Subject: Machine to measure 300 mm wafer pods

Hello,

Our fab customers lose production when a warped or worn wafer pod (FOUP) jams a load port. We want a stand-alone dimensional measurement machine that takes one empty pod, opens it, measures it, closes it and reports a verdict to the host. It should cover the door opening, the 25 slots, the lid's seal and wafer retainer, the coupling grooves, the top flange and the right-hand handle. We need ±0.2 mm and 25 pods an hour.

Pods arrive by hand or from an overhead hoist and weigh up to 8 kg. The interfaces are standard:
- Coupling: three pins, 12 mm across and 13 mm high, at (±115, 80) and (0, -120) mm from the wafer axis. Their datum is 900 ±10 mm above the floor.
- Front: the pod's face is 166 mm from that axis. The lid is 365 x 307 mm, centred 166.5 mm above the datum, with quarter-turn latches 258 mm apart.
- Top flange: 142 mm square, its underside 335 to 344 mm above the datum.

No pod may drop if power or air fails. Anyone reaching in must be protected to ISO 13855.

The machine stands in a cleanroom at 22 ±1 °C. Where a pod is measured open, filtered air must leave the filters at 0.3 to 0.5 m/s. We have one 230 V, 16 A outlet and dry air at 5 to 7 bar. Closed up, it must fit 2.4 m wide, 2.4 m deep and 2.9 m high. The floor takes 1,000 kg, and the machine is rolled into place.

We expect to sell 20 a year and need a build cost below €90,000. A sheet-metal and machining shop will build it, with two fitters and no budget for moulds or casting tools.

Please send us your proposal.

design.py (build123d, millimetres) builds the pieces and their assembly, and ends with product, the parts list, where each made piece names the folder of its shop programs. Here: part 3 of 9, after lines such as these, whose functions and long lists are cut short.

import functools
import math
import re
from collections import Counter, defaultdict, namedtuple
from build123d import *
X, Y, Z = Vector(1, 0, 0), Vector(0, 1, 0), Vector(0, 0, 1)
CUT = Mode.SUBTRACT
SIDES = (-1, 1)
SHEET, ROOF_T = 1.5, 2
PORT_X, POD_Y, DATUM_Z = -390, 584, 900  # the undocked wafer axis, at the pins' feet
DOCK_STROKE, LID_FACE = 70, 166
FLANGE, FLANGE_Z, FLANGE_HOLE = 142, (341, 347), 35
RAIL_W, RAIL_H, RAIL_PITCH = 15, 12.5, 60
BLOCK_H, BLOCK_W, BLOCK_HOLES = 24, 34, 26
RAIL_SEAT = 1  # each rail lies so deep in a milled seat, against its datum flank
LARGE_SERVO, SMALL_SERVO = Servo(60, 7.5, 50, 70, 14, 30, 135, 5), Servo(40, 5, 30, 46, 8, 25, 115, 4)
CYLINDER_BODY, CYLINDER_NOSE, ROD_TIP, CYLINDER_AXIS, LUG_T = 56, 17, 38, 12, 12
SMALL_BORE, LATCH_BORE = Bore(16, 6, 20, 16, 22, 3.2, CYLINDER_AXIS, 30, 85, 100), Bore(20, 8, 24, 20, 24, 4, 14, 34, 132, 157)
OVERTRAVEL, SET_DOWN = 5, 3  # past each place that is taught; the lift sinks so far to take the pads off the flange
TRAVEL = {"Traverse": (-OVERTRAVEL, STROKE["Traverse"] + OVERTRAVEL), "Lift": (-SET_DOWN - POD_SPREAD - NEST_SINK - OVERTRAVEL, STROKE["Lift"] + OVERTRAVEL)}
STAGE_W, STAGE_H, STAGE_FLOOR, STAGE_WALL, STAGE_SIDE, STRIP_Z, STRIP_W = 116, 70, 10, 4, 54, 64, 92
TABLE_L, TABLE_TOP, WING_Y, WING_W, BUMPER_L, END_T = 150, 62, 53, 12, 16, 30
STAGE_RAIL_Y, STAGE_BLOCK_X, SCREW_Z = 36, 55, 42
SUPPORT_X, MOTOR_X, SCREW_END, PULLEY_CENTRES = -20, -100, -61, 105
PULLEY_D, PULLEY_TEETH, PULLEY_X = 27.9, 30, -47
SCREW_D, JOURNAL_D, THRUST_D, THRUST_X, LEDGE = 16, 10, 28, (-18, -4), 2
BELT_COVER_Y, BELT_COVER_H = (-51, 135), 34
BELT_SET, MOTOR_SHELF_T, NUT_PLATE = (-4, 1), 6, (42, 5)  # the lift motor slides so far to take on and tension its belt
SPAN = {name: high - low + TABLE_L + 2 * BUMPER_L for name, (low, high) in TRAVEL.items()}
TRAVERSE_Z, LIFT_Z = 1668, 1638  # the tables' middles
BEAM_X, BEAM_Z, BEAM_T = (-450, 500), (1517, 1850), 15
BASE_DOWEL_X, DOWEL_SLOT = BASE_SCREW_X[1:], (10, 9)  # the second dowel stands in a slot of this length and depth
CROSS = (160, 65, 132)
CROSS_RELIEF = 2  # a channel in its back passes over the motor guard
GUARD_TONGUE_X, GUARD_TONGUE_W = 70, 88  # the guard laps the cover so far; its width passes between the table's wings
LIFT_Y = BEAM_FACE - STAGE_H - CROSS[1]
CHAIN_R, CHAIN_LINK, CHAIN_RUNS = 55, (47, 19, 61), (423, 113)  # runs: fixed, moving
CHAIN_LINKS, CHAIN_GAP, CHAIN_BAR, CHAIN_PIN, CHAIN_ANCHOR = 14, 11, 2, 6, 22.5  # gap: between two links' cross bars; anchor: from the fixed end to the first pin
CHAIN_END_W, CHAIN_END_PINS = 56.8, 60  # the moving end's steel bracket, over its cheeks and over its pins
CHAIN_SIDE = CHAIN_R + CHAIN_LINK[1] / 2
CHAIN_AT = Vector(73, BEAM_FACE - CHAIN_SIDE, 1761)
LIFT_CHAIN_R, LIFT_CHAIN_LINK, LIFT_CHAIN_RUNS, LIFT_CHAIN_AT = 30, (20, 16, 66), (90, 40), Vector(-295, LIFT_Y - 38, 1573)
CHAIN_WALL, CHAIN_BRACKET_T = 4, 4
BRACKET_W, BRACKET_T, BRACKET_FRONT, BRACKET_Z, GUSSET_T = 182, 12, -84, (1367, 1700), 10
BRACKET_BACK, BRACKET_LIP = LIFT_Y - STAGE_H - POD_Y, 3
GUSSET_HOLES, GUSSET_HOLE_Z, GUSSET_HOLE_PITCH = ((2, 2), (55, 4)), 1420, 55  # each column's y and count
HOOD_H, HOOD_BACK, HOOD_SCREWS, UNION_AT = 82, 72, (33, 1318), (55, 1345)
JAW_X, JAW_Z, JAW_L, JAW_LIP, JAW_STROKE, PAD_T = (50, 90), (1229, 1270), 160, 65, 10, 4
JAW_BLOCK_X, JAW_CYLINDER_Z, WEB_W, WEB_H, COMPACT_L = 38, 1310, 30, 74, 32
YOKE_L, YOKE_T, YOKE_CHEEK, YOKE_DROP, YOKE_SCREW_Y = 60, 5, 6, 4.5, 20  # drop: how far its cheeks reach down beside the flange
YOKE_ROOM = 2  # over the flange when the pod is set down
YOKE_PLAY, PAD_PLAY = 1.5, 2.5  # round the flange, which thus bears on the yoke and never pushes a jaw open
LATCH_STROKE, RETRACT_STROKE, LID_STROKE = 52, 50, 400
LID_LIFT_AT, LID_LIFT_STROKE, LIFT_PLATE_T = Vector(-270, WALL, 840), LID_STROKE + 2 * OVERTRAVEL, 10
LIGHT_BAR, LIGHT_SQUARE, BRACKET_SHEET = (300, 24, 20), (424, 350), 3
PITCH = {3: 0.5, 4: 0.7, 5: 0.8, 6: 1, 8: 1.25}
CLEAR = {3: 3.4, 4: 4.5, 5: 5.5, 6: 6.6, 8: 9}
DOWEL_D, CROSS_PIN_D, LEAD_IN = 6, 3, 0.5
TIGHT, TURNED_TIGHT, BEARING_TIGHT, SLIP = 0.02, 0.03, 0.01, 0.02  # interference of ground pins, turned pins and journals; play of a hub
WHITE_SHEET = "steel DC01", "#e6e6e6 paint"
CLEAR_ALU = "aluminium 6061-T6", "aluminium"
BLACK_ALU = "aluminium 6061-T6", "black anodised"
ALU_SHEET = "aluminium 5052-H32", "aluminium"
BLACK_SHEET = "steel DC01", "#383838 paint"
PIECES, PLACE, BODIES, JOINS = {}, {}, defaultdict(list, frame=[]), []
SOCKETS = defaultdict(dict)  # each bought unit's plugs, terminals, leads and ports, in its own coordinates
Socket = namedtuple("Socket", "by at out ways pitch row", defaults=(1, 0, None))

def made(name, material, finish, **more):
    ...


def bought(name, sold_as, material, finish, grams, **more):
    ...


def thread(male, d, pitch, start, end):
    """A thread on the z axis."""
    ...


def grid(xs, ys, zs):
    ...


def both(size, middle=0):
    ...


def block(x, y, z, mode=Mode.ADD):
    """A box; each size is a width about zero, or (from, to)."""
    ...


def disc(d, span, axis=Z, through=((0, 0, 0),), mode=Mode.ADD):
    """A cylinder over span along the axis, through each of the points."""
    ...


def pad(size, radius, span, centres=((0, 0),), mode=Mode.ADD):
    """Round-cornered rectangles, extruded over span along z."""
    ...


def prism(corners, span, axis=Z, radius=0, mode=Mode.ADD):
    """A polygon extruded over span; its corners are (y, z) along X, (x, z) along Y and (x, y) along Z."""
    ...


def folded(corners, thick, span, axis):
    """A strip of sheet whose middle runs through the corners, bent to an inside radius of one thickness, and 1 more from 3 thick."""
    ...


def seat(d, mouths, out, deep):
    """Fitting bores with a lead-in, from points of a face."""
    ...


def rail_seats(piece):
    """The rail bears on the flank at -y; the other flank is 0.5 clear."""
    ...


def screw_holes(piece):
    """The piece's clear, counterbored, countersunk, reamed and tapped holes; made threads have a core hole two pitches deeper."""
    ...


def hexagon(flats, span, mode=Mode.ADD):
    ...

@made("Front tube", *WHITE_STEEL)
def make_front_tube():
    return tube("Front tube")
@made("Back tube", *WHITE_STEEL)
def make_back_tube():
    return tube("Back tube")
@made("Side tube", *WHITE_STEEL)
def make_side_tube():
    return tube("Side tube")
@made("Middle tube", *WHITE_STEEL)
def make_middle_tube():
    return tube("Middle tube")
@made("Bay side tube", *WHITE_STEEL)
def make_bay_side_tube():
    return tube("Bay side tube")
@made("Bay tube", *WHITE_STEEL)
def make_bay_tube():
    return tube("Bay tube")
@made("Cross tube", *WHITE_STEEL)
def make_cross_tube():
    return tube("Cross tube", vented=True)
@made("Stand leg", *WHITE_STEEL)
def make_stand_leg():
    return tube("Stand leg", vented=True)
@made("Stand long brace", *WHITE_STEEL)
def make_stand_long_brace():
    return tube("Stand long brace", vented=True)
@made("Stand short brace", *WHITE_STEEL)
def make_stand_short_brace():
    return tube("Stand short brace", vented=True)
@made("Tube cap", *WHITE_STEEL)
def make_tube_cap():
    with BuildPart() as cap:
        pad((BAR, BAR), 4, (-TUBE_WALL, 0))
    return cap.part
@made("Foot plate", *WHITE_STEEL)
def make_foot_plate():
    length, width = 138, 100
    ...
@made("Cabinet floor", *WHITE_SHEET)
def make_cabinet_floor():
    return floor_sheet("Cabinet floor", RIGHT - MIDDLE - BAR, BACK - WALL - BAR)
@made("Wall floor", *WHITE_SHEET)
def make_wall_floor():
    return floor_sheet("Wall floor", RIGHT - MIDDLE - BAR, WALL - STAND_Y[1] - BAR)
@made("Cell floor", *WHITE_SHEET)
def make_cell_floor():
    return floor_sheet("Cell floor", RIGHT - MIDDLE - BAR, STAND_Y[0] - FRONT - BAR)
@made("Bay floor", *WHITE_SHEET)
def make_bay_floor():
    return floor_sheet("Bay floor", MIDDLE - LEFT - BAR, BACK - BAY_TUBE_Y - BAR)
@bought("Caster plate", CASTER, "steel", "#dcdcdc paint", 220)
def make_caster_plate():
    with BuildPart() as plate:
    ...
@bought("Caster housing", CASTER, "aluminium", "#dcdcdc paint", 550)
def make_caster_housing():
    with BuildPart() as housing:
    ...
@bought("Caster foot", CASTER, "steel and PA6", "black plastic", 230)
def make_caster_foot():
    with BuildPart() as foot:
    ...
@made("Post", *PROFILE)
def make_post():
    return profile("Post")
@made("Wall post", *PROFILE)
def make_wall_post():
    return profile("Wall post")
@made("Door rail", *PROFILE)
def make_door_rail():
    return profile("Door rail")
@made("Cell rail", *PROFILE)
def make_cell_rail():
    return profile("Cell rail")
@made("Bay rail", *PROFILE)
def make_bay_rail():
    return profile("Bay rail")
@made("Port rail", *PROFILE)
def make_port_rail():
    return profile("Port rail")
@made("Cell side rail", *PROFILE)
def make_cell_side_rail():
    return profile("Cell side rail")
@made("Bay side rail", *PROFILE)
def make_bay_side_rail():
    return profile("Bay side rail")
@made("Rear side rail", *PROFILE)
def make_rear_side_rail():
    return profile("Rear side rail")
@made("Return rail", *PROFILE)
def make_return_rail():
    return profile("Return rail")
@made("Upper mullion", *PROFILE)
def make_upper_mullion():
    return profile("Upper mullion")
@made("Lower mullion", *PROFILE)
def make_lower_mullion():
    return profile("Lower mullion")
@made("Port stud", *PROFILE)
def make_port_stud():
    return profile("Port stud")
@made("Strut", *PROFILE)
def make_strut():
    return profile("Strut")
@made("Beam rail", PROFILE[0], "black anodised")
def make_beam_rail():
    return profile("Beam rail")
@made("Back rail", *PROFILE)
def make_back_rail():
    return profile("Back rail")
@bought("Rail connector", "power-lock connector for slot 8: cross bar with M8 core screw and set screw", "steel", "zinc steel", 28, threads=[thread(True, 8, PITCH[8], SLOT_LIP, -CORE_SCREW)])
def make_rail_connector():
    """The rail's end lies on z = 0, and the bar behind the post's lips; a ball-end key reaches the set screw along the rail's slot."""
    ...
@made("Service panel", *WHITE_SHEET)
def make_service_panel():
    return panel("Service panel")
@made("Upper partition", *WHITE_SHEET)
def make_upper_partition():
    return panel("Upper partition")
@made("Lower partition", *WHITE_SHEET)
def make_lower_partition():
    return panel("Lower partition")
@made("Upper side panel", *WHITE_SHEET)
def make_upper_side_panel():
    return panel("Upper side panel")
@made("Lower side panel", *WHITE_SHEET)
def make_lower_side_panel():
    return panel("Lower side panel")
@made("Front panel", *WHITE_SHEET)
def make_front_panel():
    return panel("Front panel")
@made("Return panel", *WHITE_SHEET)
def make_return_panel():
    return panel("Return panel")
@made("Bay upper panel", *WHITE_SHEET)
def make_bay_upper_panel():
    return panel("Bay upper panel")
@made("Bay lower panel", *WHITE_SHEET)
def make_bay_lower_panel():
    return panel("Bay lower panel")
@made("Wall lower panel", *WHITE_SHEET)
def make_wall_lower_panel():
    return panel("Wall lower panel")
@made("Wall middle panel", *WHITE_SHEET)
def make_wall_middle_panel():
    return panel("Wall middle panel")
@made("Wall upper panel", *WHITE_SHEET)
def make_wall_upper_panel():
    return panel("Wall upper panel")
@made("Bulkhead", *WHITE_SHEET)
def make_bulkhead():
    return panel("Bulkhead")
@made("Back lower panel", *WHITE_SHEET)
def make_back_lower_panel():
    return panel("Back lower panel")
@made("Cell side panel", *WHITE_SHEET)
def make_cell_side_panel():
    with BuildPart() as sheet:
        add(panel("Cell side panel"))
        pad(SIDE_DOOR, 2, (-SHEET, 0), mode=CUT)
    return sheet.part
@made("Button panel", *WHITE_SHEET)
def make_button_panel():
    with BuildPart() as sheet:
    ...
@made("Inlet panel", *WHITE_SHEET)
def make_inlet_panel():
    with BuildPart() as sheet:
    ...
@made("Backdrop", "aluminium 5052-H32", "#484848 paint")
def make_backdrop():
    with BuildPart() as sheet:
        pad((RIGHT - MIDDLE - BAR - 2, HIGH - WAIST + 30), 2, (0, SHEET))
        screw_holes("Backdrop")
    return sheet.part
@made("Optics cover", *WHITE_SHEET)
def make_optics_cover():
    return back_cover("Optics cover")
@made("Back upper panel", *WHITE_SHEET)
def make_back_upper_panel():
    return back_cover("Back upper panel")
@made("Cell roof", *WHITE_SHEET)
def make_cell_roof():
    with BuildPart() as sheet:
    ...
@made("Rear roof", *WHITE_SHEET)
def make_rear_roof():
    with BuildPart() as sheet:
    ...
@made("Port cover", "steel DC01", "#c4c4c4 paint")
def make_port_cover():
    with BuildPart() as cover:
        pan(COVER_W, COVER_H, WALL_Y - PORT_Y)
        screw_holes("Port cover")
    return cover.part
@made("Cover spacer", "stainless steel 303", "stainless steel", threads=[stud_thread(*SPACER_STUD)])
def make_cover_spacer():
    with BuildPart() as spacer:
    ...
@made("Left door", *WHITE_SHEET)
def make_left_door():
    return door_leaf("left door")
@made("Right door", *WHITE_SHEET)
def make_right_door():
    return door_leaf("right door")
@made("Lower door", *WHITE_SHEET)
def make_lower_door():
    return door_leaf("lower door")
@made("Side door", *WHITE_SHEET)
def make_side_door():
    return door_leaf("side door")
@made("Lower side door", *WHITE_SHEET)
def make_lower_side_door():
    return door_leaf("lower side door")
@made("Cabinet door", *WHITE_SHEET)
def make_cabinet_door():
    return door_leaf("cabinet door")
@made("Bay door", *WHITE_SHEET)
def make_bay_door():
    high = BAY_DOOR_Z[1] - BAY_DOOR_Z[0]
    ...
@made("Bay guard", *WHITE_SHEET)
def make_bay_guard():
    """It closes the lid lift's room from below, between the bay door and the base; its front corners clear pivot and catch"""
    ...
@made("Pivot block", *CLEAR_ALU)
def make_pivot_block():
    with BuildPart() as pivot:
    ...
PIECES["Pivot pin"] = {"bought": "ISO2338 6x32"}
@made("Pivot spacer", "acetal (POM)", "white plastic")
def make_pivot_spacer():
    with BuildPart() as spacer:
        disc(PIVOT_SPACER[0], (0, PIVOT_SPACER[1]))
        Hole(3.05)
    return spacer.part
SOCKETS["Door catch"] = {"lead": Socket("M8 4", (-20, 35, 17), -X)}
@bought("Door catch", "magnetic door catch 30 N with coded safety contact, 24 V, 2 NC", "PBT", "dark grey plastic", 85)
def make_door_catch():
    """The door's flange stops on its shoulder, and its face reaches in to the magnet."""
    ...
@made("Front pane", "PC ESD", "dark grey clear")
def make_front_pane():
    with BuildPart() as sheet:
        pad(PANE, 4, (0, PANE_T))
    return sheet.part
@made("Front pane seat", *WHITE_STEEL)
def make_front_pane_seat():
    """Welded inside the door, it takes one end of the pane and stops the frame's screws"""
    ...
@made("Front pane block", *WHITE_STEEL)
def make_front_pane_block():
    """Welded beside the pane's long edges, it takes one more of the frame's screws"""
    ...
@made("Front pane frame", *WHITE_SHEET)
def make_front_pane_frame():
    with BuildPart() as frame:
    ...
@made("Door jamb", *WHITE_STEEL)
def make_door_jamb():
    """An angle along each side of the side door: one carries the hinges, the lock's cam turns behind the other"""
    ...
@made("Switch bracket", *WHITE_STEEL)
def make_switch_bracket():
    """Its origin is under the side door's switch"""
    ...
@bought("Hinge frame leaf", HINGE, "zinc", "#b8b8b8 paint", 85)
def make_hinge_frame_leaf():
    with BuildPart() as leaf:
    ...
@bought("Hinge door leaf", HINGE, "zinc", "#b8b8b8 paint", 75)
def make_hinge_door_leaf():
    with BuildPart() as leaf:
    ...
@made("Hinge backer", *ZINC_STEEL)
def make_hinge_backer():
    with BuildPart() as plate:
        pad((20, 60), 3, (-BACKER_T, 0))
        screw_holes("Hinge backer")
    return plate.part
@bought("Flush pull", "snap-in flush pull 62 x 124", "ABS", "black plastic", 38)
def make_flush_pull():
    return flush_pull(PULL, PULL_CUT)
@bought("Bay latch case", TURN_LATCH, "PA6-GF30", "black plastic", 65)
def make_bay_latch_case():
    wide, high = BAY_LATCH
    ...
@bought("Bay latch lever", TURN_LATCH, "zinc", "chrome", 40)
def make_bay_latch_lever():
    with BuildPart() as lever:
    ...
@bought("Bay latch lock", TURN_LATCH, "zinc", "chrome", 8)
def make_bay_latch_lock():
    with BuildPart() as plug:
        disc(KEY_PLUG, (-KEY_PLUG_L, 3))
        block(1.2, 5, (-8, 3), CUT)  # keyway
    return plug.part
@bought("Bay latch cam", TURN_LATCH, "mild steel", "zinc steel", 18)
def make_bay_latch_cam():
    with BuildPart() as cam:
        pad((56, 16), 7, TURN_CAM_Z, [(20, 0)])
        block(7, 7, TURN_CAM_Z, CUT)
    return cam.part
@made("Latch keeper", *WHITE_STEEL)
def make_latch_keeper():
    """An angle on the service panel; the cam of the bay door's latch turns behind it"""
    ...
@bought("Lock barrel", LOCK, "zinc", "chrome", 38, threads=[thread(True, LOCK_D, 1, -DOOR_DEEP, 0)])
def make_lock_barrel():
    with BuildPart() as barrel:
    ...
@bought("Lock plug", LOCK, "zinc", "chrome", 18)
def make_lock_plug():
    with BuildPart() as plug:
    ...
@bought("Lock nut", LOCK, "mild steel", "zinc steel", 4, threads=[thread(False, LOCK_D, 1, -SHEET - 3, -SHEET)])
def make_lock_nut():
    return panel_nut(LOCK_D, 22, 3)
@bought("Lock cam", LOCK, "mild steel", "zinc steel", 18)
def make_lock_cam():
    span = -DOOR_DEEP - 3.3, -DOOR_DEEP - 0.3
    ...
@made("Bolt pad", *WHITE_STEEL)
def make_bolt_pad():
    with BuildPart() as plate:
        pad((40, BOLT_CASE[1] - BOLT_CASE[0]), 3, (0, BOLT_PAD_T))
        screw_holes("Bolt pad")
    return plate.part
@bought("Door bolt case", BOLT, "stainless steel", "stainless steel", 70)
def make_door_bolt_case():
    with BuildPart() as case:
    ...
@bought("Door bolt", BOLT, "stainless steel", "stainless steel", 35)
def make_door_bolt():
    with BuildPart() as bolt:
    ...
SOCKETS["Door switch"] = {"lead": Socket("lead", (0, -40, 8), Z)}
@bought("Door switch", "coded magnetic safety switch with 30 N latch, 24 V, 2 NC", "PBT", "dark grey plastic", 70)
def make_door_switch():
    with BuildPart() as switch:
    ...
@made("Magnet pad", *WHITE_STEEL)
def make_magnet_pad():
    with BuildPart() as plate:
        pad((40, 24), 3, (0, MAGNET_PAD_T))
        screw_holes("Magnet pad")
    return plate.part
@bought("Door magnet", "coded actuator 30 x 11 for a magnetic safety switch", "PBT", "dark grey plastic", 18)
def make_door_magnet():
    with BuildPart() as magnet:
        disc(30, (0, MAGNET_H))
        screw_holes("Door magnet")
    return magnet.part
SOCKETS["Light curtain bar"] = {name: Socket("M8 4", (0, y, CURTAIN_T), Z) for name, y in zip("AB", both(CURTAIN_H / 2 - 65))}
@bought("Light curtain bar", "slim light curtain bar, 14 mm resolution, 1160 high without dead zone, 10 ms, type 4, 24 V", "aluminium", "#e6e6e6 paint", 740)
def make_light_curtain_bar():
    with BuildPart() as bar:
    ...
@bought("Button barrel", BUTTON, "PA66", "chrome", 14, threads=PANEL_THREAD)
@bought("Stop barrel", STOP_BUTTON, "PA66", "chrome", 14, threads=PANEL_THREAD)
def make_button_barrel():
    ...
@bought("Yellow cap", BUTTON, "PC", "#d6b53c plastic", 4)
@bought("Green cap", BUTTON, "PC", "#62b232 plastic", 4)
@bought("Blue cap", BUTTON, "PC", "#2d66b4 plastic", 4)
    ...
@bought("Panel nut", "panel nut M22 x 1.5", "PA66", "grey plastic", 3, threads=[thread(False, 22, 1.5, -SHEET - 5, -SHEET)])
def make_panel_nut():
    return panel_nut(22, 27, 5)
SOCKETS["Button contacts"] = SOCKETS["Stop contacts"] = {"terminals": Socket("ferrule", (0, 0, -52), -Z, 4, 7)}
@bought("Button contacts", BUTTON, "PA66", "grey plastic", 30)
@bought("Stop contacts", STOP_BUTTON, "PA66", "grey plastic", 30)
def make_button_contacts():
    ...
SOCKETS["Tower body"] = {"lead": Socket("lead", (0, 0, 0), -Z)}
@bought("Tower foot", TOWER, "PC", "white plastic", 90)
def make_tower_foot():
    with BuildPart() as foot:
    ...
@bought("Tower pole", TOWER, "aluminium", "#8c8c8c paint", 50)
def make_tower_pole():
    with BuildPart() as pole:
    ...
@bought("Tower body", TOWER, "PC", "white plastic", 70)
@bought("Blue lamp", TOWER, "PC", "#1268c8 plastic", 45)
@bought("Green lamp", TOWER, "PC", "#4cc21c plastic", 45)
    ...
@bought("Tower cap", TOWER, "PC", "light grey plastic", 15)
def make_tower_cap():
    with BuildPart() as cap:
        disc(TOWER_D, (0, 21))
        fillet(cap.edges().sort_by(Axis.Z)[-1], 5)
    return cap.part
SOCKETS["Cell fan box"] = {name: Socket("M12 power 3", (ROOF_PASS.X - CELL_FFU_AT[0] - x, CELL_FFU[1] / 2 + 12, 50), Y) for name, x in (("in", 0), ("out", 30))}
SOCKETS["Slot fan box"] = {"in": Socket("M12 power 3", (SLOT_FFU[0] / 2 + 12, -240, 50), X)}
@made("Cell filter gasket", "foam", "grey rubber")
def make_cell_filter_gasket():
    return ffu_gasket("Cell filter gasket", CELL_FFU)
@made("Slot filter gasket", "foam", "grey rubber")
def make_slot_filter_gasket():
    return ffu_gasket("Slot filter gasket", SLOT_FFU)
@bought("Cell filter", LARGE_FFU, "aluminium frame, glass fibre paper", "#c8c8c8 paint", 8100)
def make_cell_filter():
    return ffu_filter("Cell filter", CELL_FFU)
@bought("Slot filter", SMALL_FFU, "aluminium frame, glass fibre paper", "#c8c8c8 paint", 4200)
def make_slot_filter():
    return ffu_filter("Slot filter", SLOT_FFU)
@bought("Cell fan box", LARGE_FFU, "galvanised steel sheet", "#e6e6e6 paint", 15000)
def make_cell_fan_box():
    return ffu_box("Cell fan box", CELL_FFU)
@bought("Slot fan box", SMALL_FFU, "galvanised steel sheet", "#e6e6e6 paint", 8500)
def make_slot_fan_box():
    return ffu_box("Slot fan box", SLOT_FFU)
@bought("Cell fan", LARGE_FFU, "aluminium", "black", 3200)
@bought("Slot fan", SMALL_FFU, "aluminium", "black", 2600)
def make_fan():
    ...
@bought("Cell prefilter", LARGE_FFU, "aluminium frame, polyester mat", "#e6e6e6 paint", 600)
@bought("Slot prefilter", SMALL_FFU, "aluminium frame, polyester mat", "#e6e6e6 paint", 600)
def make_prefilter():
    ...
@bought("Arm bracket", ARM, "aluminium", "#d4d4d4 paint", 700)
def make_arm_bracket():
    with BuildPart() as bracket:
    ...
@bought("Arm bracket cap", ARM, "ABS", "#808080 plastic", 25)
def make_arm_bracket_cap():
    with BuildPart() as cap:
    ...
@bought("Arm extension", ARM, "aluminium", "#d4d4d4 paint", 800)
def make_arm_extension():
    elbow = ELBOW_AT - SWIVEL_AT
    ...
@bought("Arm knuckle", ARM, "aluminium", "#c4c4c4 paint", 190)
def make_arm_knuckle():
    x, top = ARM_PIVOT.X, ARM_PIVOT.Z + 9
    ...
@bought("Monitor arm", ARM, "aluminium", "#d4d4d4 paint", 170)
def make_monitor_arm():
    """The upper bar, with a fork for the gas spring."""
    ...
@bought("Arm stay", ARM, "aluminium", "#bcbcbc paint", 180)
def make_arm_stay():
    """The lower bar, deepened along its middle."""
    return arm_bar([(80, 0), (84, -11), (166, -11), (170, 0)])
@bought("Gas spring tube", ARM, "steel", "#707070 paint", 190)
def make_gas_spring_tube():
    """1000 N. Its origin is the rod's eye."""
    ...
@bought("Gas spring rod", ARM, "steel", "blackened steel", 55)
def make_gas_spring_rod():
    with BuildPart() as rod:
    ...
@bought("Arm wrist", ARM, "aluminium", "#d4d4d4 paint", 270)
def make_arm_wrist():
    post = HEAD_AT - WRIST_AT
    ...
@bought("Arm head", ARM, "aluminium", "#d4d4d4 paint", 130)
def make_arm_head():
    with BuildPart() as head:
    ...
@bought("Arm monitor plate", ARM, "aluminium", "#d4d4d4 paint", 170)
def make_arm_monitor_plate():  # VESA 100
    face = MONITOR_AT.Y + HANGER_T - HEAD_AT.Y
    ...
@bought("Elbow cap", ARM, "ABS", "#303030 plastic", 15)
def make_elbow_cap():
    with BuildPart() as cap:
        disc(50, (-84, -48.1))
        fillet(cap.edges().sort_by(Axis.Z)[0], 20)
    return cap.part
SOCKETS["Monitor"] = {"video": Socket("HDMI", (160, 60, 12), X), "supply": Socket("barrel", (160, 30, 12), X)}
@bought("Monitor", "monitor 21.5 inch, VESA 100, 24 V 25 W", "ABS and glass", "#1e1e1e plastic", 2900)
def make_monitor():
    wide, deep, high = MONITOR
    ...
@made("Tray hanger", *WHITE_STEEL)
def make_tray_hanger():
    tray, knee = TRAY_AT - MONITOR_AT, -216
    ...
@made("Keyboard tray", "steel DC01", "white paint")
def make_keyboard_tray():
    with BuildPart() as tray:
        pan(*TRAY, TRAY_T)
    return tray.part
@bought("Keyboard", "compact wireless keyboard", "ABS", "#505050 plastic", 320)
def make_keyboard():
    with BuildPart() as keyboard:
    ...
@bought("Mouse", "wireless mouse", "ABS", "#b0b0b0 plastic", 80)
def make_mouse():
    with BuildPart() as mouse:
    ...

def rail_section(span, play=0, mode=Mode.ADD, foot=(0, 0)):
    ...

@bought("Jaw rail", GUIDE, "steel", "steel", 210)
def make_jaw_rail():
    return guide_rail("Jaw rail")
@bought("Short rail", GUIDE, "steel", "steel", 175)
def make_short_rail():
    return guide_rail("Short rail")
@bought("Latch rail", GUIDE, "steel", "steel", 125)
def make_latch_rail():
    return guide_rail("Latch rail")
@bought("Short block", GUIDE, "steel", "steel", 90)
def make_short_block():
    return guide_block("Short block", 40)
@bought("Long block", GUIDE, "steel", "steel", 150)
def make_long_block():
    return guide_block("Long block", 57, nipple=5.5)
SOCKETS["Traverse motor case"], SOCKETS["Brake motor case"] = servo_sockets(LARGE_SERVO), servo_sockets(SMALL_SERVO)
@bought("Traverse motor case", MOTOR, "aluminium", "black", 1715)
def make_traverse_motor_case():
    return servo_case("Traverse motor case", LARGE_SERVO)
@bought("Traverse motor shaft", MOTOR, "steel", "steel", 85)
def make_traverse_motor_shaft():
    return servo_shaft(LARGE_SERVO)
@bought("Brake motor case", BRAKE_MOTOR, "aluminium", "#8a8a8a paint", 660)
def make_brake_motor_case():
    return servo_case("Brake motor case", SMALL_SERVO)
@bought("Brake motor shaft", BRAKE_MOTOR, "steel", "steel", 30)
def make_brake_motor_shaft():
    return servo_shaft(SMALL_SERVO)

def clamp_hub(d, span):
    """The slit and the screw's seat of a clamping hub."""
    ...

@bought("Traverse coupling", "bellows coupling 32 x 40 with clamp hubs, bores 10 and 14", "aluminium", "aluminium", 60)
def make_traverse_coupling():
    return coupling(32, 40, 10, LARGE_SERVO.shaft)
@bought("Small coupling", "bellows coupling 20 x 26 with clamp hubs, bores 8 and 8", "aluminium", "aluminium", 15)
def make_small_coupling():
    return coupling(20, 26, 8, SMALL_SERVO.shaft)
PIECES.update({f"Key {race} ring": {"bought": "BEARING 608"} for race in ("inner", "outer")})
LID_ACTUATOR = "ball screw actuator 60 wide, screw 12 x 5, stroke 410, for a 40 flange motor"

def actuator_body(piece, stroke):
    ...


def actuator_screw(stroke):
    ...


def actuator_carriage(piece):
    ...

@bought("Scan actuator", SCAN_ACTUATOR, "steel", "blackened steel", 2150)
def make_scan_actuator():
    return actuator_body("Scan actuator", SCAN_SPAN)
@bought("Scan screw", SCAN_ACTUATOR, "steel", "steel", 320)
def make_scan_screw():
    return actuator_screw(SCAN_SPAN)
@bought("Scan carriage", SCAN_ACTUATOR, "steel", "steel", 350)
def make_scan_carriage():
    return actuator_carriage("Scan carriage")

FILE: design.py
@bought("Lid actuator", LID_ACTUATOR, "steel", "blackened steel", 2780)
def make_lid_actuator():
    return actuator_body("Lid actuator", LID_LIFT_STROKE)


@bought("Lid screw", LID_ACTUATOR, "steel", "steel", 420)
def make_lid_screw():
    return actuator_screw(LID_LIFT_STROKE)


@bought("Lid carriage", LID_ACTUATOR, "steel", "steel", 350)
def make_lid_carriage():
    return actuator_carriage("Lid carriage")


SHORT_CYLINDER = "round air cylinder, bore 16, stroke 50, cushioned, with flow controls and two reed switches 24 V on one lead"
DOCK_CYLINDER = "round air cylinder, bore 16, stroke 70, cushioned, with flow controls and two reed switches 24 V on one lead"
LATCH_CYLINDER = "round air cylinder, bore 20, stroke 52, cushioned, with flow controls and two reed switches 24 V on one lead"
PISTON_T, CYLINDER_CAP, NOSE_PITCH = 12, 22, 1.5


def cylinder_sockets(stroke, bore=SMALL_BORE):
    length, port, switch = CYLINDER_BODY + stroke, bore.d / 2 + 18, bore.d / 2 + 5
    return {"A": Socket("fitting", (port, 0, CYLINDER_CAP / 2 - length), X), "B": Socket("fitting", (port, 0, -CYLINDER_CAP / 2), X), "lead": Socket("lead", (switch, 0, -length / 2), X)}


def cylinder_case(stroke, bore=SMALL_BORE):
    """The rod points up z from the nose's shoulder; the ports face +x."""
    length, wall = CYLINDER_BODY + stroke, bore.d / 2
    with BuildPart() as case:
        disc(bore.d + 1.5, (-length, 0))
        disc(bore.nose, (0, CYLINDER_NOSE))
        for z in (-CYLINDER_CAP / 2, CYLINDER_CAP / 2 - length):
            disc(bore.cap, both(CYLINDER_CAP / 2, z))
            disc(9, (wall, wall + 18), X, [(0, 0, z)])
            disc(4, (wall + 10, wall + 18), X, [(0, 0, z)], CUT)
        for z in both(stroke / 2 - 5, -length / 2):
            block((wall, wall + 5), 6, both(9, z))
        block((wall, wall + 5), 4, both(stroke / 2, -length / 2))
        disc(bore.d + 0.1, (CYLINDER_CAP - length, -CYLINDER_CAP), mode=CUT)
        disc(bore.rod + 0.1, (-CYLINDER_CAP, CYLINDER_NOSE), mode=CUT)
    return case.part


def cylinder_rod(stroke, bore=SMALL_BORE):
    back = -CYLINDER_CAP - stroke - PISTON_T
    with BuildPart() as rod:
        disc(bore.d, (back, back + PISTON_T))
        disc(bore.rod, (back, ROD_TIP))
    return rod.part


def nose_thread(bore, male=True):
    return [thread(male, bore.nose, NOSE_PITCH, 0 if male else LUG_T, CYLINDER_NOSE)]


def rod_thread(bore):
    return [thread(True, bore.rod, PITCH[bore.rod], ROD_TIP - 16, ROD_TIP)]


SOCKETS["Latch cylinder case"] = cylinder_sockets(LATCH_STROKE, LATCH_BORE)
SOCKETS["Short cylinder case"], SOCKETS["Dock cylinder case"] = cylinder_sockets(RETRACT_STROKE), cylinder_sockets(DOCK_STROKE)


@bought("Short cylinder case", SHORT_CYLINDER, "stainless steel", "stainless steel", 95, threads=nose_thread(SMALL_BORE))
def make_short_cylinder_case():
    return cylinder_case(RETRACT_STROKE)


@bought("Short cylinder rod", SHORT_CYLINDER, "stainless steel", "chrome", 30, threads=rod_thread(SMALL_BORE))
def make_short_cylinder_rod():
    return cylinder_rod(RETRACT_STROKE)


@bought("Dock cylinder case", DOCK_CYLINDER, "stainless steel", "stainless steel", 105, threads=nose_thread(SMALL_BORE))
def make_dock_cylinder_case():
    return cylinder_case(DOCK_STROKE)


@bought("Dock cylinder rod", DOCK_CYLINDER, "stainless steel", "chrome", 35, threads=rod_thread(SMALL_BORE))
def make_dock_cylinder_rod():
    return cylinder_rod(DOCK_STROKE)


@bought("Latch cylinder case", LATCH_CYLINDER, "stainless steel", "stainless steel", 140, threads=nose_thread(LATCH_BORE))
def make_latch_cylinder_case():
    return cylinder_case(LATCH_STROKE, LATCH_BORE)


@bought("Latch cylinder rod", LATCH_CYLINDER, "stainless steel", "chrome", 55, threads=rod_thread(LATCH_BORE))
def make_latch_cylinder_rod():
    return cylinder_rod(LATCH_STROKE, LATCH_BORE)


PIECES["Rod nut"], PIECES["Latch rod nut"] = {"bought": "ISO4035 M6"}, {"bought": "ISO4035 M8"}


def make_rod_nut(bore=SMALL_BORE, flats=10):
    with BuildPart() as nut:
        hexagon(flats, (0, bore.nut_t))
        Hole(bore.rod / 2)
    return nut.part


@bought("Nose nut", "cylinder nose nut M16 x 1.5, 22 across flats", "mild steel", "zinc steel", 8, threads=nose_thread(SMALL_BORE, False))
@bought("Latch nose nut", "cylinder nose nut M20 x 1.5, 24 across flats", "mild steel", "zinc steel", 8, threads=nose_thread(LATCH_BORE, False))
def make_nose_nut(bore=SMALL_BORE):
    with BuildPart() as nut:
        hexagon(bore.flats, (LUG_T, CYLINDER_NOSE))
        disc(bore.nose, (LUG_T, CYLINDER_NOSE), mode=CUT)
    return nut.part


def cylinder_bracket(piece, bore):
    with BuildPart() as bracket:
        block((-bore.axis, bore.axis - 1), bore.holes + 14, (0, LUG_T))
        Hole(bore.nose / 2)
        screw_holes(piece)
    return bracket.part


@made("Cylinder bracket", *CLEAR_ALU, threads=[thread(False, SMALL_BORE.nose, NOSE_PITCH, 0, LUG_T)])
def make_cylinder_bracket():
    return cylinder_bracket("Cylinder bracket", SMALL_BORE)


@made("Latch cylinder bracket", *CLEAR_ALU, threads=[thread(False, LATCH_BORE.nose, NOSE_PITCH, 0, LUG_T)])
def make_latch_cylinder_bracket():
    return cylinder_bracket("Latch cylinder bracket", LATCH_BORE)


# ---------------------------------------------------------------- Traverse and lift

SCREW_LINE = [(0, 0, SCREW_Z)]
MOTOR_BRACKET_TOP = SCREW_Z + LARGE_SERVO.flange / 2 + 2
BUMPER_LINE = Vector(0, STAGE_RAIL_Y, 48)
TRAVERSE_MODULE = "linear module 116 x 70, stroke 710, two rails of 15, ground ball screw 16 x 10 with a bearing at each end, urethane bumpers, motor bracket"
LIFT_MODULE = "linear module 116 x 70, stroke 150, two rails of 15, ground ball screw 16 x 5 with a bearing at each end, urethane bumpers, folded-back motor mount"


@made("Beam plate", *CLEAR_ALU)
def make_beam_plate():
    with BuildPart() as plate:
        block(BEAM_X, (0, BEAM_T), tuple(z - TRAVERSE_Z for z in BEAM_Z))
        screw_holes("Beam plate")
    return plate.part


def stage_rails(span, play=0, mode=Mode.ADD):
    for y in both(STAGE_RAIL_Y):
        rail_section(span, play, mode, (y, STAGE_FLOOR))


def stage_base(name, start):
    """An extruded channel with its two rails and its tail block."""
    inside, span = STAGE_W - 2 * STAGE_WALL, SPAN[name]
    with BuildPart() as base:
        block((start, span), STAGE_W, (0, STAGE_FLOOR))
        block((0, span), STAGE_W, (0, STAGE_SIDE))
        block((0, span), inside, (STAGE_FLOOR + RAIL_SEAT, STAGE_SIDE), CUT)
        stage_rails((1, span - 1))
        block((span, span + END_T), STAGE_W, (0, STRIP_Z))
        disc(JOURNAL_D + 0.05, (span, span + 14), X, SCREW_LINE, CUT)  # the floating bearing
        disc(8, both(STAGE_W / 2), Y, [(span / 2, 0, SCREW_Z)], CUT)  # a grease gun reaches the table's nipple here
        screw_holes(f"{name} base")
    return base.part

@bought("Traverse base", TRAVERSE_MODULE, "aluminium", "aluminium", 7000)
def make_traverse_base():
    """A dowel at its middle places it; the other, in a slot, only sets it level"""
    with BuildPart() as base:
        add(stage_base("Traverse", MOTOR_X))
        with BuildSketch():
            with Locations((BASE_DOWEL_X[1], 0)):
                SlotOverall(DOWEL_SLOT[0], DOWEL_D + SLIP)
        extrude(amount=DOWEL_SLOT[1], mode=CUT)
    return base.part


@bought("Lift base", LIFT_MODULE, "aluminium", "aluminium", 2950)
def make_lift_base():
    return stage_base("Lift", -END_T)


def stage_strip(name):
    with BuildPart() as strip:
        block((SUPPORT_X + 2, SPAN[name] + END_T), STRIP_W, (0, ROOF_T))
        disc(6, (ROOF_T - 0.5, ROOF_T), through=grid((SUPPORT_X / 2, SPAN[name] + END_T / 2), both(30), 0), mode=CUT)  # sunk screw heads
    return strip.part


@bought("Traverse cover", TRAVERSE_MODULE, "aluminium", "aluminium", 460)
def make_traverse_cover():
    return stage_strip("Traverse")


@bought("Lift cover", LIFT_MODULE, "aluminium", "aluminium", 190)
def make_lift_cover():
    return stage_strip("Lift")


def stage_table(name):
    """With its four blocks and its ball nut."""
    under, nut = STAGE_FLOOR + BLOCK_H, (-TABLE_L / 2, 57 - TABLE_L / 2)
    with BuildPart() as table:
        block(TABLE_L, 2 * WING_Y + 1, (under, TABLE_TOP))
        for side in SIDES:  # wings that reach round the cover
            block(TABLE_L, both(WING_W / 2, side * WING_Y), (STAGE_SIDE + 1, STAGE_H))
            for x in both(STAGE_BLOCK_X):
                block(both(TABLE_L / 2 - STAGE_BLOCK_X, x), both(BLOCK_W / 2, side * STAGE_RAIL_Y), (STAGE_FLOOR + 4.5, under))
        block(nut, 34, (SCREW_Z - 20, under))
        stage_rails(both(TABLE_L / 2), 0.04, CUT)
        block((nut[1], TABLE_L / 2), 22, (under, SCREW_Z + 11), CUT)
        disc(SCREW_D + 0.1, nut, X, SCREW_LINE, CUT)
        screw_holes(f"{name} table")
    return table.part


@bought("Traverse table", TRAVERSE_MODULE, "aluminium", "aluminium", 1700)
def make_traverse_table():
    return stage_table("Traverse")


@bought("Lift table", LIFT_MODULE, "aluminium", "aluminium", 1700)
def make_lift_table():
    return stage_table("Lift")


def thrust_bearing():
    """The room of the screw's paired angular contact bearings"""
    disc(SCREW_D + 0.1, (SUPPORT_X, 0), X, SCREW_LINE, CUT)
    disc(THRUST_D + 0.05, (THRUST_X[0] - 0.02, THRUST_X[1] + 0.02), X, SCREW_LINE, CUT)


@bought("Motor bracket", TRAVERSE_MODULE, "aluminium", "black anodised", 780)
def make_motor_bracket():
    wide, room, wall, corner = 80, 58, 10, 6.5
    with BuildPart() as bracket:
        block((SUPPORT_X, 0), STAGE_W, (STAGE_FLOOR, STRIP_Z))
        block((MOTOR_X, SUPPORT_X), wide, (STAGE_FLOOR, STRIP_Z))
        fillet(bracket.edges().filter_by(Axis.Z).group_by(Axis.X)[1].filter_by_position(Axis.Y, *both(wide / 2)), corner)
        block((MOTOR_X, SUPPORT_X - corner), wide, (STRIP_Z, MOTOR_BRACKET_TOP))
        pad((SUPPORT_X - MOTOR_X - wall, room), corner, (STAGE_FLOOR, MOTOR_BRACKET_TOP), [((MOTOR_X + wall + SUPPORT_X) / 2, 0)], CUT)
        thrust_bearing()
        seat(LARGE_SERVO.pilot, [(MOTOR_X, 0, SCREW_Z)], -X, wall + 2)
        screw_holes("Motor bracket")
    return bracket.part


@made("Motor guard", *BLACK_SHEET)
def make_motor_guard():
    low, high, end = STRIP_Z + ROOF_T + SHEET / 2, MOTOR_BRACKET_TOP + SHEET / 2, MOTOR_X - LARGE_SERVO.length - 5
    with BuildPart() as guard:
        folded([(GUARD_TONGUE_X, low), (SUPPORT_X + 16, low), (SUPPORT_X + 4, high), (end, high), (end, STAGE_FLOOR)], SHEET, both(STAGE_W / 2), Y)
        for side in SIDES:
            for span, wide in (((end - SHEET, end + 5), STRIP_W), ((SUPPORT_X, GUARD_TONGUE_X), GUARD_TONGUE_W)):
                block(span, (side * wide / 2, side * STAGE_W), (0, high + SHEET), CUT)
        screw_holes("Motor guard")
    return guard.part


@bought("Lift head", LIFT_MODULE, "aluminium", "#707070 paint", 580)
def make_lift_head():
    with BuildPart() as head:
        block((-END_T, 0), STAGE_W, (STAGE_FLOOR, STRIP_Z))
        block((-END_T, MOTOR_SHELF_T - END_T), (0, BELT_COVER_Y[1]), (STAGE_FLOOR, STRIP_Z))
        block((-END_T, SUPPORT_X), 48, (STAGE_FLOOR, STRIP_Z), CUT)
        thrust_bearing()
        with BuildSketch(Plane.YZ.offset(-END_T)):  # slots for the motor's pilot and screws
            with Locations((PULLEY_CENTRES + sum(BELT_SET) / 2, SCREW_Z)):
                SlotCenterToCenter(BELT_SET[1] - BELT_SET[0], SMALL_SERVO.pilot + 0.1)
                with PolarLocations(SMALL_SERVO.circle / 2, 2, start_angle=-45, rotate=False):
                    SlotCenterToCenter(BELT_SET[1] - BELT_SET[0], CLEAR[SMALL_SERVO.screw])
        extrude(amount=MOTOR_SHELF_T, mode=CUT)
        screw_holes("Lift head")
    return head.part


@bought("Motor nut plate", LIFT_MODULE, "mild steel", "zinc steel", 45)
def make_motor_nut_plate():
    side, thick = NUT_PLATE
    with BuildPart() as plate:
        pad((side, side), 5, (0, thick))
        Hole(13)
        screw_holes("Motor nut plate")
    return plate.part


@bought("Belt cover", LIFT_MODULE, "aluminium", "#9a9a9a paint", 300)
def make_belt_cover():
    with BuildPart() as cover:
        pad((BELT_COVER_Y[1] - BELT_COVER_Y[0], 52), 4, (0, BELT_COVER_H), [(sum(BELT_COVER_Y) / 2, 0)])
        pad((PULLEY_CENTRES + 48, 44), 8, (0, BELT_COVER_H - 2), [(PULLEY_CENTRES / 2, 0)], CUT)
        disc(14, (0, BELT_COVER_H), through=[(PULLEY_CENTRES / 2, 0, 0)])
        screw_holes("Belt cover")
    return cover.part


def ball_screw(name):
    with BuildPart() as screw:
        disc(JOURNAL_D, (SCREW_END, SPAN[name] + 12))
        chamfer(screw.edges().filter_by(GeomType.CIRCLE), 0.5)
        disc(THRUST_D, THRUST_X)
        disc(SCREW_D, (PULLEY_X + PULLEY_W / 2, SPAN[name] - 1))
    return screw.part


@bought("Traverse screw", TRAVERSE_MODULE, "steel", "steel", 1400)
def make_traverse_screw():
    return ball_screw("Traverse")


@bought("Lift screw", LIFT_MODULE, "steel", "steel", 590)
def make_lift_screw():
    return ball_screw("Lift")


@bought("Traverse bumper", TRAVERSE_MODULE, "polyurethane", "black rubber", 2)
@bought("Lift bumper", LIFT_MODULE, "polyurethane", "black rubber", 2)
def make_bumper():
    with BuildPart() as bumper:
        disc(12, (0, BUMPER_L))
        chamfer(bumper.edges().sort_by(Axis.Z)[-1], 1)
    return bumper.part


PULLEY_W, PULLEY_HUB = 14, 7


def pulley(bore):
    with BuildPart() as wheel:
        with BuildSketch():
            Circle(PULLEY_D / 2)
            with PolarLocations(PULLEY_D / 2 - 0.3, PULLEY_TEETH):
                Circle(0.95, mode=CUT)
        extrude(amount=PULLEY_W / 2, both=True)
        for side in SIDES:
            disc(32, (side * (PULLEY_W / 2 - 1.5), side * PULLEY_W / 2))
        disc(20, (PULLEY_W / 2, PULLEY_W / 2 + PULLEY_HUB))
        clamp_hub(20, (PULLEY_W / 2 + 1, PULLEY_W / 2 + PULLEY_HUB))
        Hole(bore / 2)
    return wheel.part


@bought("Screw pulley", "toothed pulley 3M, 30 teeth, clamp hub, bore 10", "aluminium", "aluminium", 24)
def make_screw_pulley():
    return pulley(10)


@bought("Motor pulley", "toothed pulley 3M, 30 teeth, clamp hub, bore 8", "aluminium", "aluminium", 26)
def make_motor_pulley():
    return pulley(SMALL_SERVO.shaft)


@bought("Lift belt", "toothed belt 3M, 300 long, 9 wide", "rubber", "black rubber", 7)
def make_lift_belt():
    with BuildPart() as belt:
        with BuildSketch():
            SlotCenterToCenter(PULLEY_CENTRES, PULLEY_D + 2.6)
            SlotCenterToCenter(PULLEY_CENTRES, PULLEY_D, mode=CUT)
        extrude(amount=4.5, both=True)
    return belt.part


@made("Cross block", *CLEAR_ALU)
def make_cross_block():
    with BuildPart() as cross:
        Box(*CROSS)
        for side in SIDES:  # lips outside the table's wings
            block(CROSS[0], (0, CROSS[1] / 2 + LEDGE), (side * (WING_Y + WING_W / 2 + 0.05), side * CROSS[2] / 2))
        block(CROSS[0], (CROSS[1] / 2 - CROSS_RELIEF, CROSS[1] / 2), 2 * WING_Y - WING_W, CUT)
        block((-CROSS[0] / 2, -STAGE_W / 2), (-CROSS[1] / 2 - LEDGE, 0), 80)  # squares the lift
        screw_holes("Cross block")
    return cross.part


CHAIN_END, CHAIN_NECK, CHAIN_HOLES = 20, 6, 36


def drag_chain(piece, radius, link, runs):
    """It lies on z = 0 with its bend round the origin; the fixed run is at -y, and both go to +x."""
    pitch, high, wide = link
    wall, bar = CHAIN_WALL, 2

    def band(thick, span, mode):
        with BuildSketch(Plane.XY.offset(span[0]), mode=Mode.PRIVATE) as outline:
            Circle(radius + thick / 2)
            Circle(radius - thick / 2, mode=CUT)
            Rectangle(4 * radius, 4 * radius, align=(Align.MIN, Align.CENTER), mode=CUT)
            for side, run in zip(SIDES, runs):
                with Locations((run / 2, side * radius)):
                    Rectangle(run, thick)
        extrude(outline.sketch, amount=span[1] - span[0], mode=mode)

    with BuildPart() as chain:
        band(high, (0, wide), Mode.ADD)
        band(high - 2 * bar, (wall, wide - wall), CUT)
        for side, run in zip(SIDES, runs):  # gaps between the cross bars
            with Locations(*[((k + 0.5) * pitch, side * radius, wide / 2) for k in range(int((run - CHAIN_END) // pitch))]):
                Box(0.65 * pitch, high, wide - 2 * wall, mode=CUT)
        fixed = runs[0] - CHAIN_END, runs[0]
        block(fixed, both(high / 2, -radius), (wall, wide - wall), CUT)
        block(fixed, (-radius - high / 2, wall - radius - high / 2), (0, wide))
        block((runs[1] - CHAIN_END - CHAIN_NECK, runs[1]), both(high, radius), (0, wide), CUT)
        screw_holes(piece)
    return chain.part


def chain_end(piece, radius, link, runs):
    """The bracket at a chain's moving end; its cheeks reach into the last link."""
    pitch, high, wide = link
    back, start = radius + high / 2, runs[1] - CHAIN_END
    with BuildPart() as bracket:
        block((start, runs[1]), (back - CHAIN_WALL, back), (0, wide))
        for z in both(wide / 2 - CHAIN_WALL - 1.05, wide / 2):
            block((start - CHAIN_NECK - 12, runs[1]), both(high / 2 - 2.2, radius), both(1, z))
        screw_holes(piece)
    return bracket.part


TRAVERSE_CHAIN = "cleanroom drag chain 15 x 53 inside, R 55, 14 links of 47, for a travel of 700, with end brackets"
LIFT_CHAIN = "cleanroom drag chain 12 x 58 inside, R 30, for a travel of 150, with end brackets"


CHAIN_BEND = 2 * math.degrees(math.asin(CHAIN_LINK[0] / 2 / CHAIN_R))  # the most that one link turns on the next


def solved(rising, low, high):
    """Where a rising function passes zero."""
    while high - low > 1e-5:
        middle = (low + high) / 2
        low, high = (low, middle) if rising(middle) > 0 else (middle, high)
    return low


def chain_pins(travel):
    """The traverse chain's pins, from the fixed end at -y round the bend to the moving end at +y."""
    pitch, start = CHAIN_LINK[0], CHAIN_RUNS[0] - CHAIN_ANCHOR

    def laid(bend):
        def track(run):
            turn = min(max((run - start + bend) / CHAIN_R, 0), math.pi)
            return bend + abs(run - start + bend - CHAIN_R * turn) - CHAIN_R * math.sin(turn), -CHAIN_R * math.cos(turn)

        runs = [0]
        for _ in range(CHAIN_LINKS):
            runs.append(solved(lambda run: math.dist(track(run), track(runs[-1])) - pitch, runs[-1], runs[-1] + 2 * pitch))
        return [Vector(track(run)) for run in runs]

    end = laid(0)[-1].X + travel
    return laid(solved(lambda bend: laid(bend)[-1].X - end, travel / 2 - 5, travel / 2 + 5) if travel else 0)


def chain_pose(travel):
    """The traverse there, and how far each link has turned on the one before."""
    def bends(pins):
        ways = [-X, *(b - a for a, b in zip(pins, pins[1:]))]
        return [a.get_angle(b) for a, b in zip(ways, ways[1:])]

    return {"traverse": travel} | {f"chain link {k}": round(now - drawn, 2) + 0 for k, (now, drawn) in enumerate(zip(bends(chain_pins(travel)), bends(chain_pins(0))), 1)}


def chain_cheeks(solid, inner=(), outer=()):
    """Side plates along x. Past their solid part, an inner half ends round a pin, an outer one round its eye; each is (its round end, its root)."""
    pitch, high, wide = CHAIN_LINK
    for face, way in ((0, 1), (wide, -1)):
        middle, inside = face + way * CHAIN_WALL / 2, face + way * CHAIN_WALL
        block(solid, high, (face, inside))
        for halves, span in ((inner, (middle + way * 0.1, inside)), (outer, (face, middle - way * 0.1))):
            for end, root in halves:
                block((end, root), high - 0.4, span)
                disc(high - 0.4, span, through=[(end, 0, 0)])
        for end, root in inner:
            disc(CHAIN_PIN, (face, inside), through=[(end, 0, 0)])
        for end, root in outer:
            disc(CHAIN_PIN + 0.2, (face, middle), through=[(end, 0, 0)], mode=CUT)


def chain_link(kind):
    pitch, high, wide = CHAIN_LINK
    solid = both(pitch / 2 - high / 2 - 1, pitch / 2)
    with BuildPart() as link:
        chain_cheeks(solid, **{kind: list(zip((0, pitch), solid))})
        for y in both((high - CHAIN_BAR) / 2):
            block(both((pitch - CHAIN_GAP) / 2, pitch / 2), both(CHAIN_BAR / 2, y), (CHAIN_WALL, wide - CHAIN_WALL))
    return link.part


@bought("Traverse chain inner link", TRAVERSE_CHAIN, "PA6", "#505050 plastic", 16)
def make_traverse_chain_inner_link():
    return chain_link("inner")


@bought("Traverse chain outer link", TRAVERSE_CHAIN, "PA6", "#505050 plastic", 16)
def make_traverse_chain_outer_link():
    return chain_link("outer")


@bought("Traverse chain anchor", TRAVERSE_CHAIN, "PA6", "#505050 plastic", 8)
def make_traverse_chain_anchor():
    """Its origin is the first pin."""
    pitch, high, wide = CHAIN_LINK
    root = -high / 2 - 1
    with BuildPart() as bracket:
        chain_cheeks((-CHAIN_ANCHOR, root), outer=[(0, root)])
        block((-CHAIN_ANCHOR, root), (high / 2 - CHAIN_WALL, high / 2), (0, wide))
        block((root, -3), (high / 2 - CHAIN_WALL, high / 2), both(wide / 2 - CHAIN_WALL - 0.5, wide / 2))
        screw_holes("Traverse chain anchor")
    return bracket.part


@bought("Traverse chain end", TRAVERSE_CHAIN, "steel", "blackened steel", 50)
def make_traverse_chain_end():
    """Its origin is the last pin. It is narrower than the links, so that only their plastic glides on the tray"""
    pitch, high, wide = CHAIN_LINK
    root, end = high / 2 + 1, CHAIN_RUNS[1] - chain_pins(0)[-1].X
    with BuildPart() as bracket:
        chain_cheeks((root, end), inner=[(0, root)])
        block((-root, end), high, both(CHAIN_END_W / 2, wide / 2), Mode.INTERSECT)
        for side in SIDES:
            disc(CHAIN_PIN, (side * (wide / 2 - CHAIN_WALL), side * CHAIN_END_PINS / 2), through=[(0, 0, wide / 2)])
        block((3, end), (high / 2 - CHAIN_WALL, high / 2), (CHAIN_WALL, wide - CHAIN_WALL))
        screw_holes("Traverse chain end")
    return bracket.part


@bought("Lift chain end", LIFT_CHAIN, "steel", "blackened steel", 45)
def make_lift_chain_end():
    return chain_end("Lift chain end", LIFT_CHAIN_R, LIFT_CHAIN_LINK, LIFT_CHAIN_RUNS)


@bought("Lift chain", LIFT_CHAIN, "PA6", "black plastic", 90)
def make_lift_chain():
    return drag_chain("Lift chain", LIFT_CHAIN_R, LIFT_CHAIN_LINK, LIFT_CHAIN_RUNS)


TRAY_L, TRAY_TAB, ARM_WING, ARM_TIES = CHAIN_RUNS[0] + 50, 38, (190, 540), (525, 420, 315, 210)


@made("Chain tray", *BLACK_SHEET)
def make_chain_tray():
    """Its lipped front runs on under the chain's moving run to the end of the travel."""
    back, front, level = CHAIN_SIDE - ROOF_T / 2, 5 - CHAIN_SIDE, -ROOF_T / 2
    with BuildPart() as tray:
        folded([(0, level), (back, level), (back, -28)], ROOF_T, (0, TRAY_L - TRAY_TAB - 4), X)
        folded([(0, level), (back, level), (back, 48)], ROOF_T, (TRAY_L - TRAY_TAB, TRAY_L), X)  # the cables are tied to this tab
        folded([(-10, level), (front, level), (front, -14)], ROOF_T, (0, CHAIN_RUNS[1] + TRAVEL["Traverse"][1]), X)
        block((0, TRAY_L), (-10, back - 6), (-ROOF_T, 0))
        screw_holes("Chain tray")
    return tray.part


@made("Chain arm", "aluminium 5052-H32", "white paint")
def make_chain_arm():
    """It tows the chain's moving end; the cables come back to the lift on its wing. Its lip stands over the cross block's back."""
    root, end, front = -62, CHAIN_AT.X + CHAIN_RUNS[1] + 30 - PORT_X, CHAIN_AT.Y - CHAIN_SIDE - LIFT_Y
    middle, back = CHAIN_BRACKET_T / 2, CROSS[1] + 5
    with BuildPart() as arm:
        folded([(back, 21), (back, middle), (30, middle)], CHAIN_BRACKET_T, (root, end), X)
        folded([(30, middle), (front - middle, middle), (front - middle, 88)], CHAIN_BRACKET_T, (end - 50, end), X)
        prism([(root, 1), (ARM_WING[0] - 30, 1), (ARM_WING[0], -30), (ARM_WING[1], -30), (ARM_WING[1], 16), (end, 16), (end, 30), (root, 30)], (0, CHAIN_BRACKET_T))
        screw_holes("Chain arm")
    return arm.part


@made("Lift chain bracket", *ALU_SHEET)
def make_lift_chain_bracket():
    reach, middle = LIFT_CHAIN_AT.X + LIFT_CHAIN_LINK[2] - PORT_X - CROSS[0] / 2, CHAIN_BRACKET_T / 2
    with BuildPart() as bracket:
        folded([(middle, CROSS[1] - 1), (middle, middle), (reach, middle)], CHAIN_BRACKET_T, both(55), Z)
        prism([(reach, -35), (reach, 55), (reach - 26, 55)], (0, CHAIN_BRACKET_T), Y, mode=CUT)
        screw_holes("Lift chain bracket")
    return bracket.part


@made("Lift chain arm", "aluminium 5052-H32", "black anodised")
def make_lift_chain_arm():
    """Its origin is on the gusset's side, at the end of the chain's moving run."""
    middle, reach = BRACKET_SHEET / 2, LIFT_CHAIN_AT.X + LIFT_CHAIN_LINK[2] - PORT_X - BRACKET_W / 2
    with BuildPart() as arm:
        folded([(middle, -30), (middle, -middle), (reach, -middle)], BRACKET_SHEET, both(22), Z)
        screw_holes("Lift chain arm")
    return arm.part


# ---------------------------------------------------------------- Gripper; z = 0 is the underside of its floor

BRACKET_H, BRACKET_INSIDE = BRACKET_Z[1] - BRACKET_Z[0], BRACKET_BACK - BRACKET_T
JAW_TOP, PAD_TOP = JAW_Z[1] - BRACKET_Z[0], DATUM_Z + FLANGE_Z[0] - BRACKET_Z[0]
JAW_THROAT, JAW_ROOF, CARRIER_T, CARRIER_POST = 80, 12, 8, 15


@made("Bracket back", *CLEAR_ALU)
def make_bracket_back():
    with BuildPart() as plate:
        block(BRACKET_W, (BRACKET_INSIDE, BRACKET_BACK + BRACKET_LIP), (0, BRACKET_H))
        block(2 * WING_Y + WING_W + 0.1, (BRACKET_BACK, BRACKET_BACK + BRACKET_LIP), (0, BRACKET_H), CUT)  # takes the lift's table
        screw_holes("Bracket back")
    return plate.part


@made("Bracket floor", *CLEAR_ALU)
def make_bracket_floor():
    with BuildPart() as plate:
        block(BRACKET_W, (BRACKET_FRONT, BRACKET_INSIDE), (0, BRACKET_T))
        rail_seats("Bracket floor")
        screw_holes("Bracket floor")
    return plate.part


@made("Gusset", *CLEAR_ALU)
def make_gusset():
    with BuildPart() as gusset:
        prism([(BRACKET_FRONT, BRACKET_T), (BRACKET_INSIDE, BRACKET_T), (BRACKET_INSIDE, BRACKET_H),
               (BRACKET_INSIDE - 10, BRACKET_H), (BRACKET_FRONT, BRACKET_T + 10)], both(GUSSET_T / 2), X)
        holes = [(0, y, GUSSET_HOLE_Z - BRACKET_Z[0] + k * GUSSET_HOLE_PITCH) for y, count in GUSSET_HOLES for k in range(count)]
        disc(22, both(GUSSET_T), X, holes, CUT)
        screw_holes("Gusset")
    return gusset.part


@made("Gripper web", *CLEAR_ALU)
def make_gripper_web():
    front, deep = BRACKET_FRONT + SHEET, WEB_H
    with BuildPart() as web:
        block(WEB_W, (front, 35), (-deep, 0))
        block(2 * HOOD_SCREWS[0] + 16, (front, front + 12), (-deep, 0))
        fillet(web.edges().filter_by(Axis.Z).group_by(Axis.Y)[1].filter_by_position(Axis.X, -WEB_W, WEB_W), 8.5)
        block(WEB_W, RAIL_W + 5, (-RAIL_H - 2, 0), CUT)
        screw_holes("Gripper web")
    return web.part


FLANGE_TOP = DATUM_Z + FLANGE_Z[1] - BRACKET_Z[0] + WEB_H  # from the web's underside
YOKE_ROOF = FLANGE_TOP + SET_DOWN + YOKE_ROOM


@made("Flange yoke", *BLACK_ALU)
def make_flange_yoke():
    """Its cheeks take the pod's inertia along the traverse, and its roof keeps the flange from tipping; the pod docks along them"""
    inner, top, tip = FLANGE / 2 + YOKE_PLAY, YOKE_ROOF + YOKE_T, FLANGE_TOP - YOKE_DROP
    half = [(WEB_W / 2, 0), (WEB_W / 2, top), (inner + YOKE_CHEEK, top), (inner + YOKE_CHEEK, tip), (inner, tip), (inner, YOKE_ROOF)]
    with BuildPart() as yoke:
        prism([*half, *[(-x, z) for x, z in half[::-1]]], both(YOKE_L / 2), Y)
        screw_holes("Flange yoke")
    return yoke.part


@made("Gripper hood", *WHITE_SHEET)
def make_gripper_hood():
    side, front = (BRACKET_W - SHEET) / 2, BRACKET_FRONT + SHEET / 2
    with BuildPart() as hood:
        folded([(-side, HOOD_BACK), (-side, front), (side, front), (side, HOOD_BACK)], SHEET, (-HOOD_H, -0.5), Z)
        disc(12.2, (0, BRACKET_W), X, [(0, UNION_AT[0], UNION_AT[1] - BRACKET_Z[0])], CUT)
        screw_holes("Gripper hood")
    return hood.part
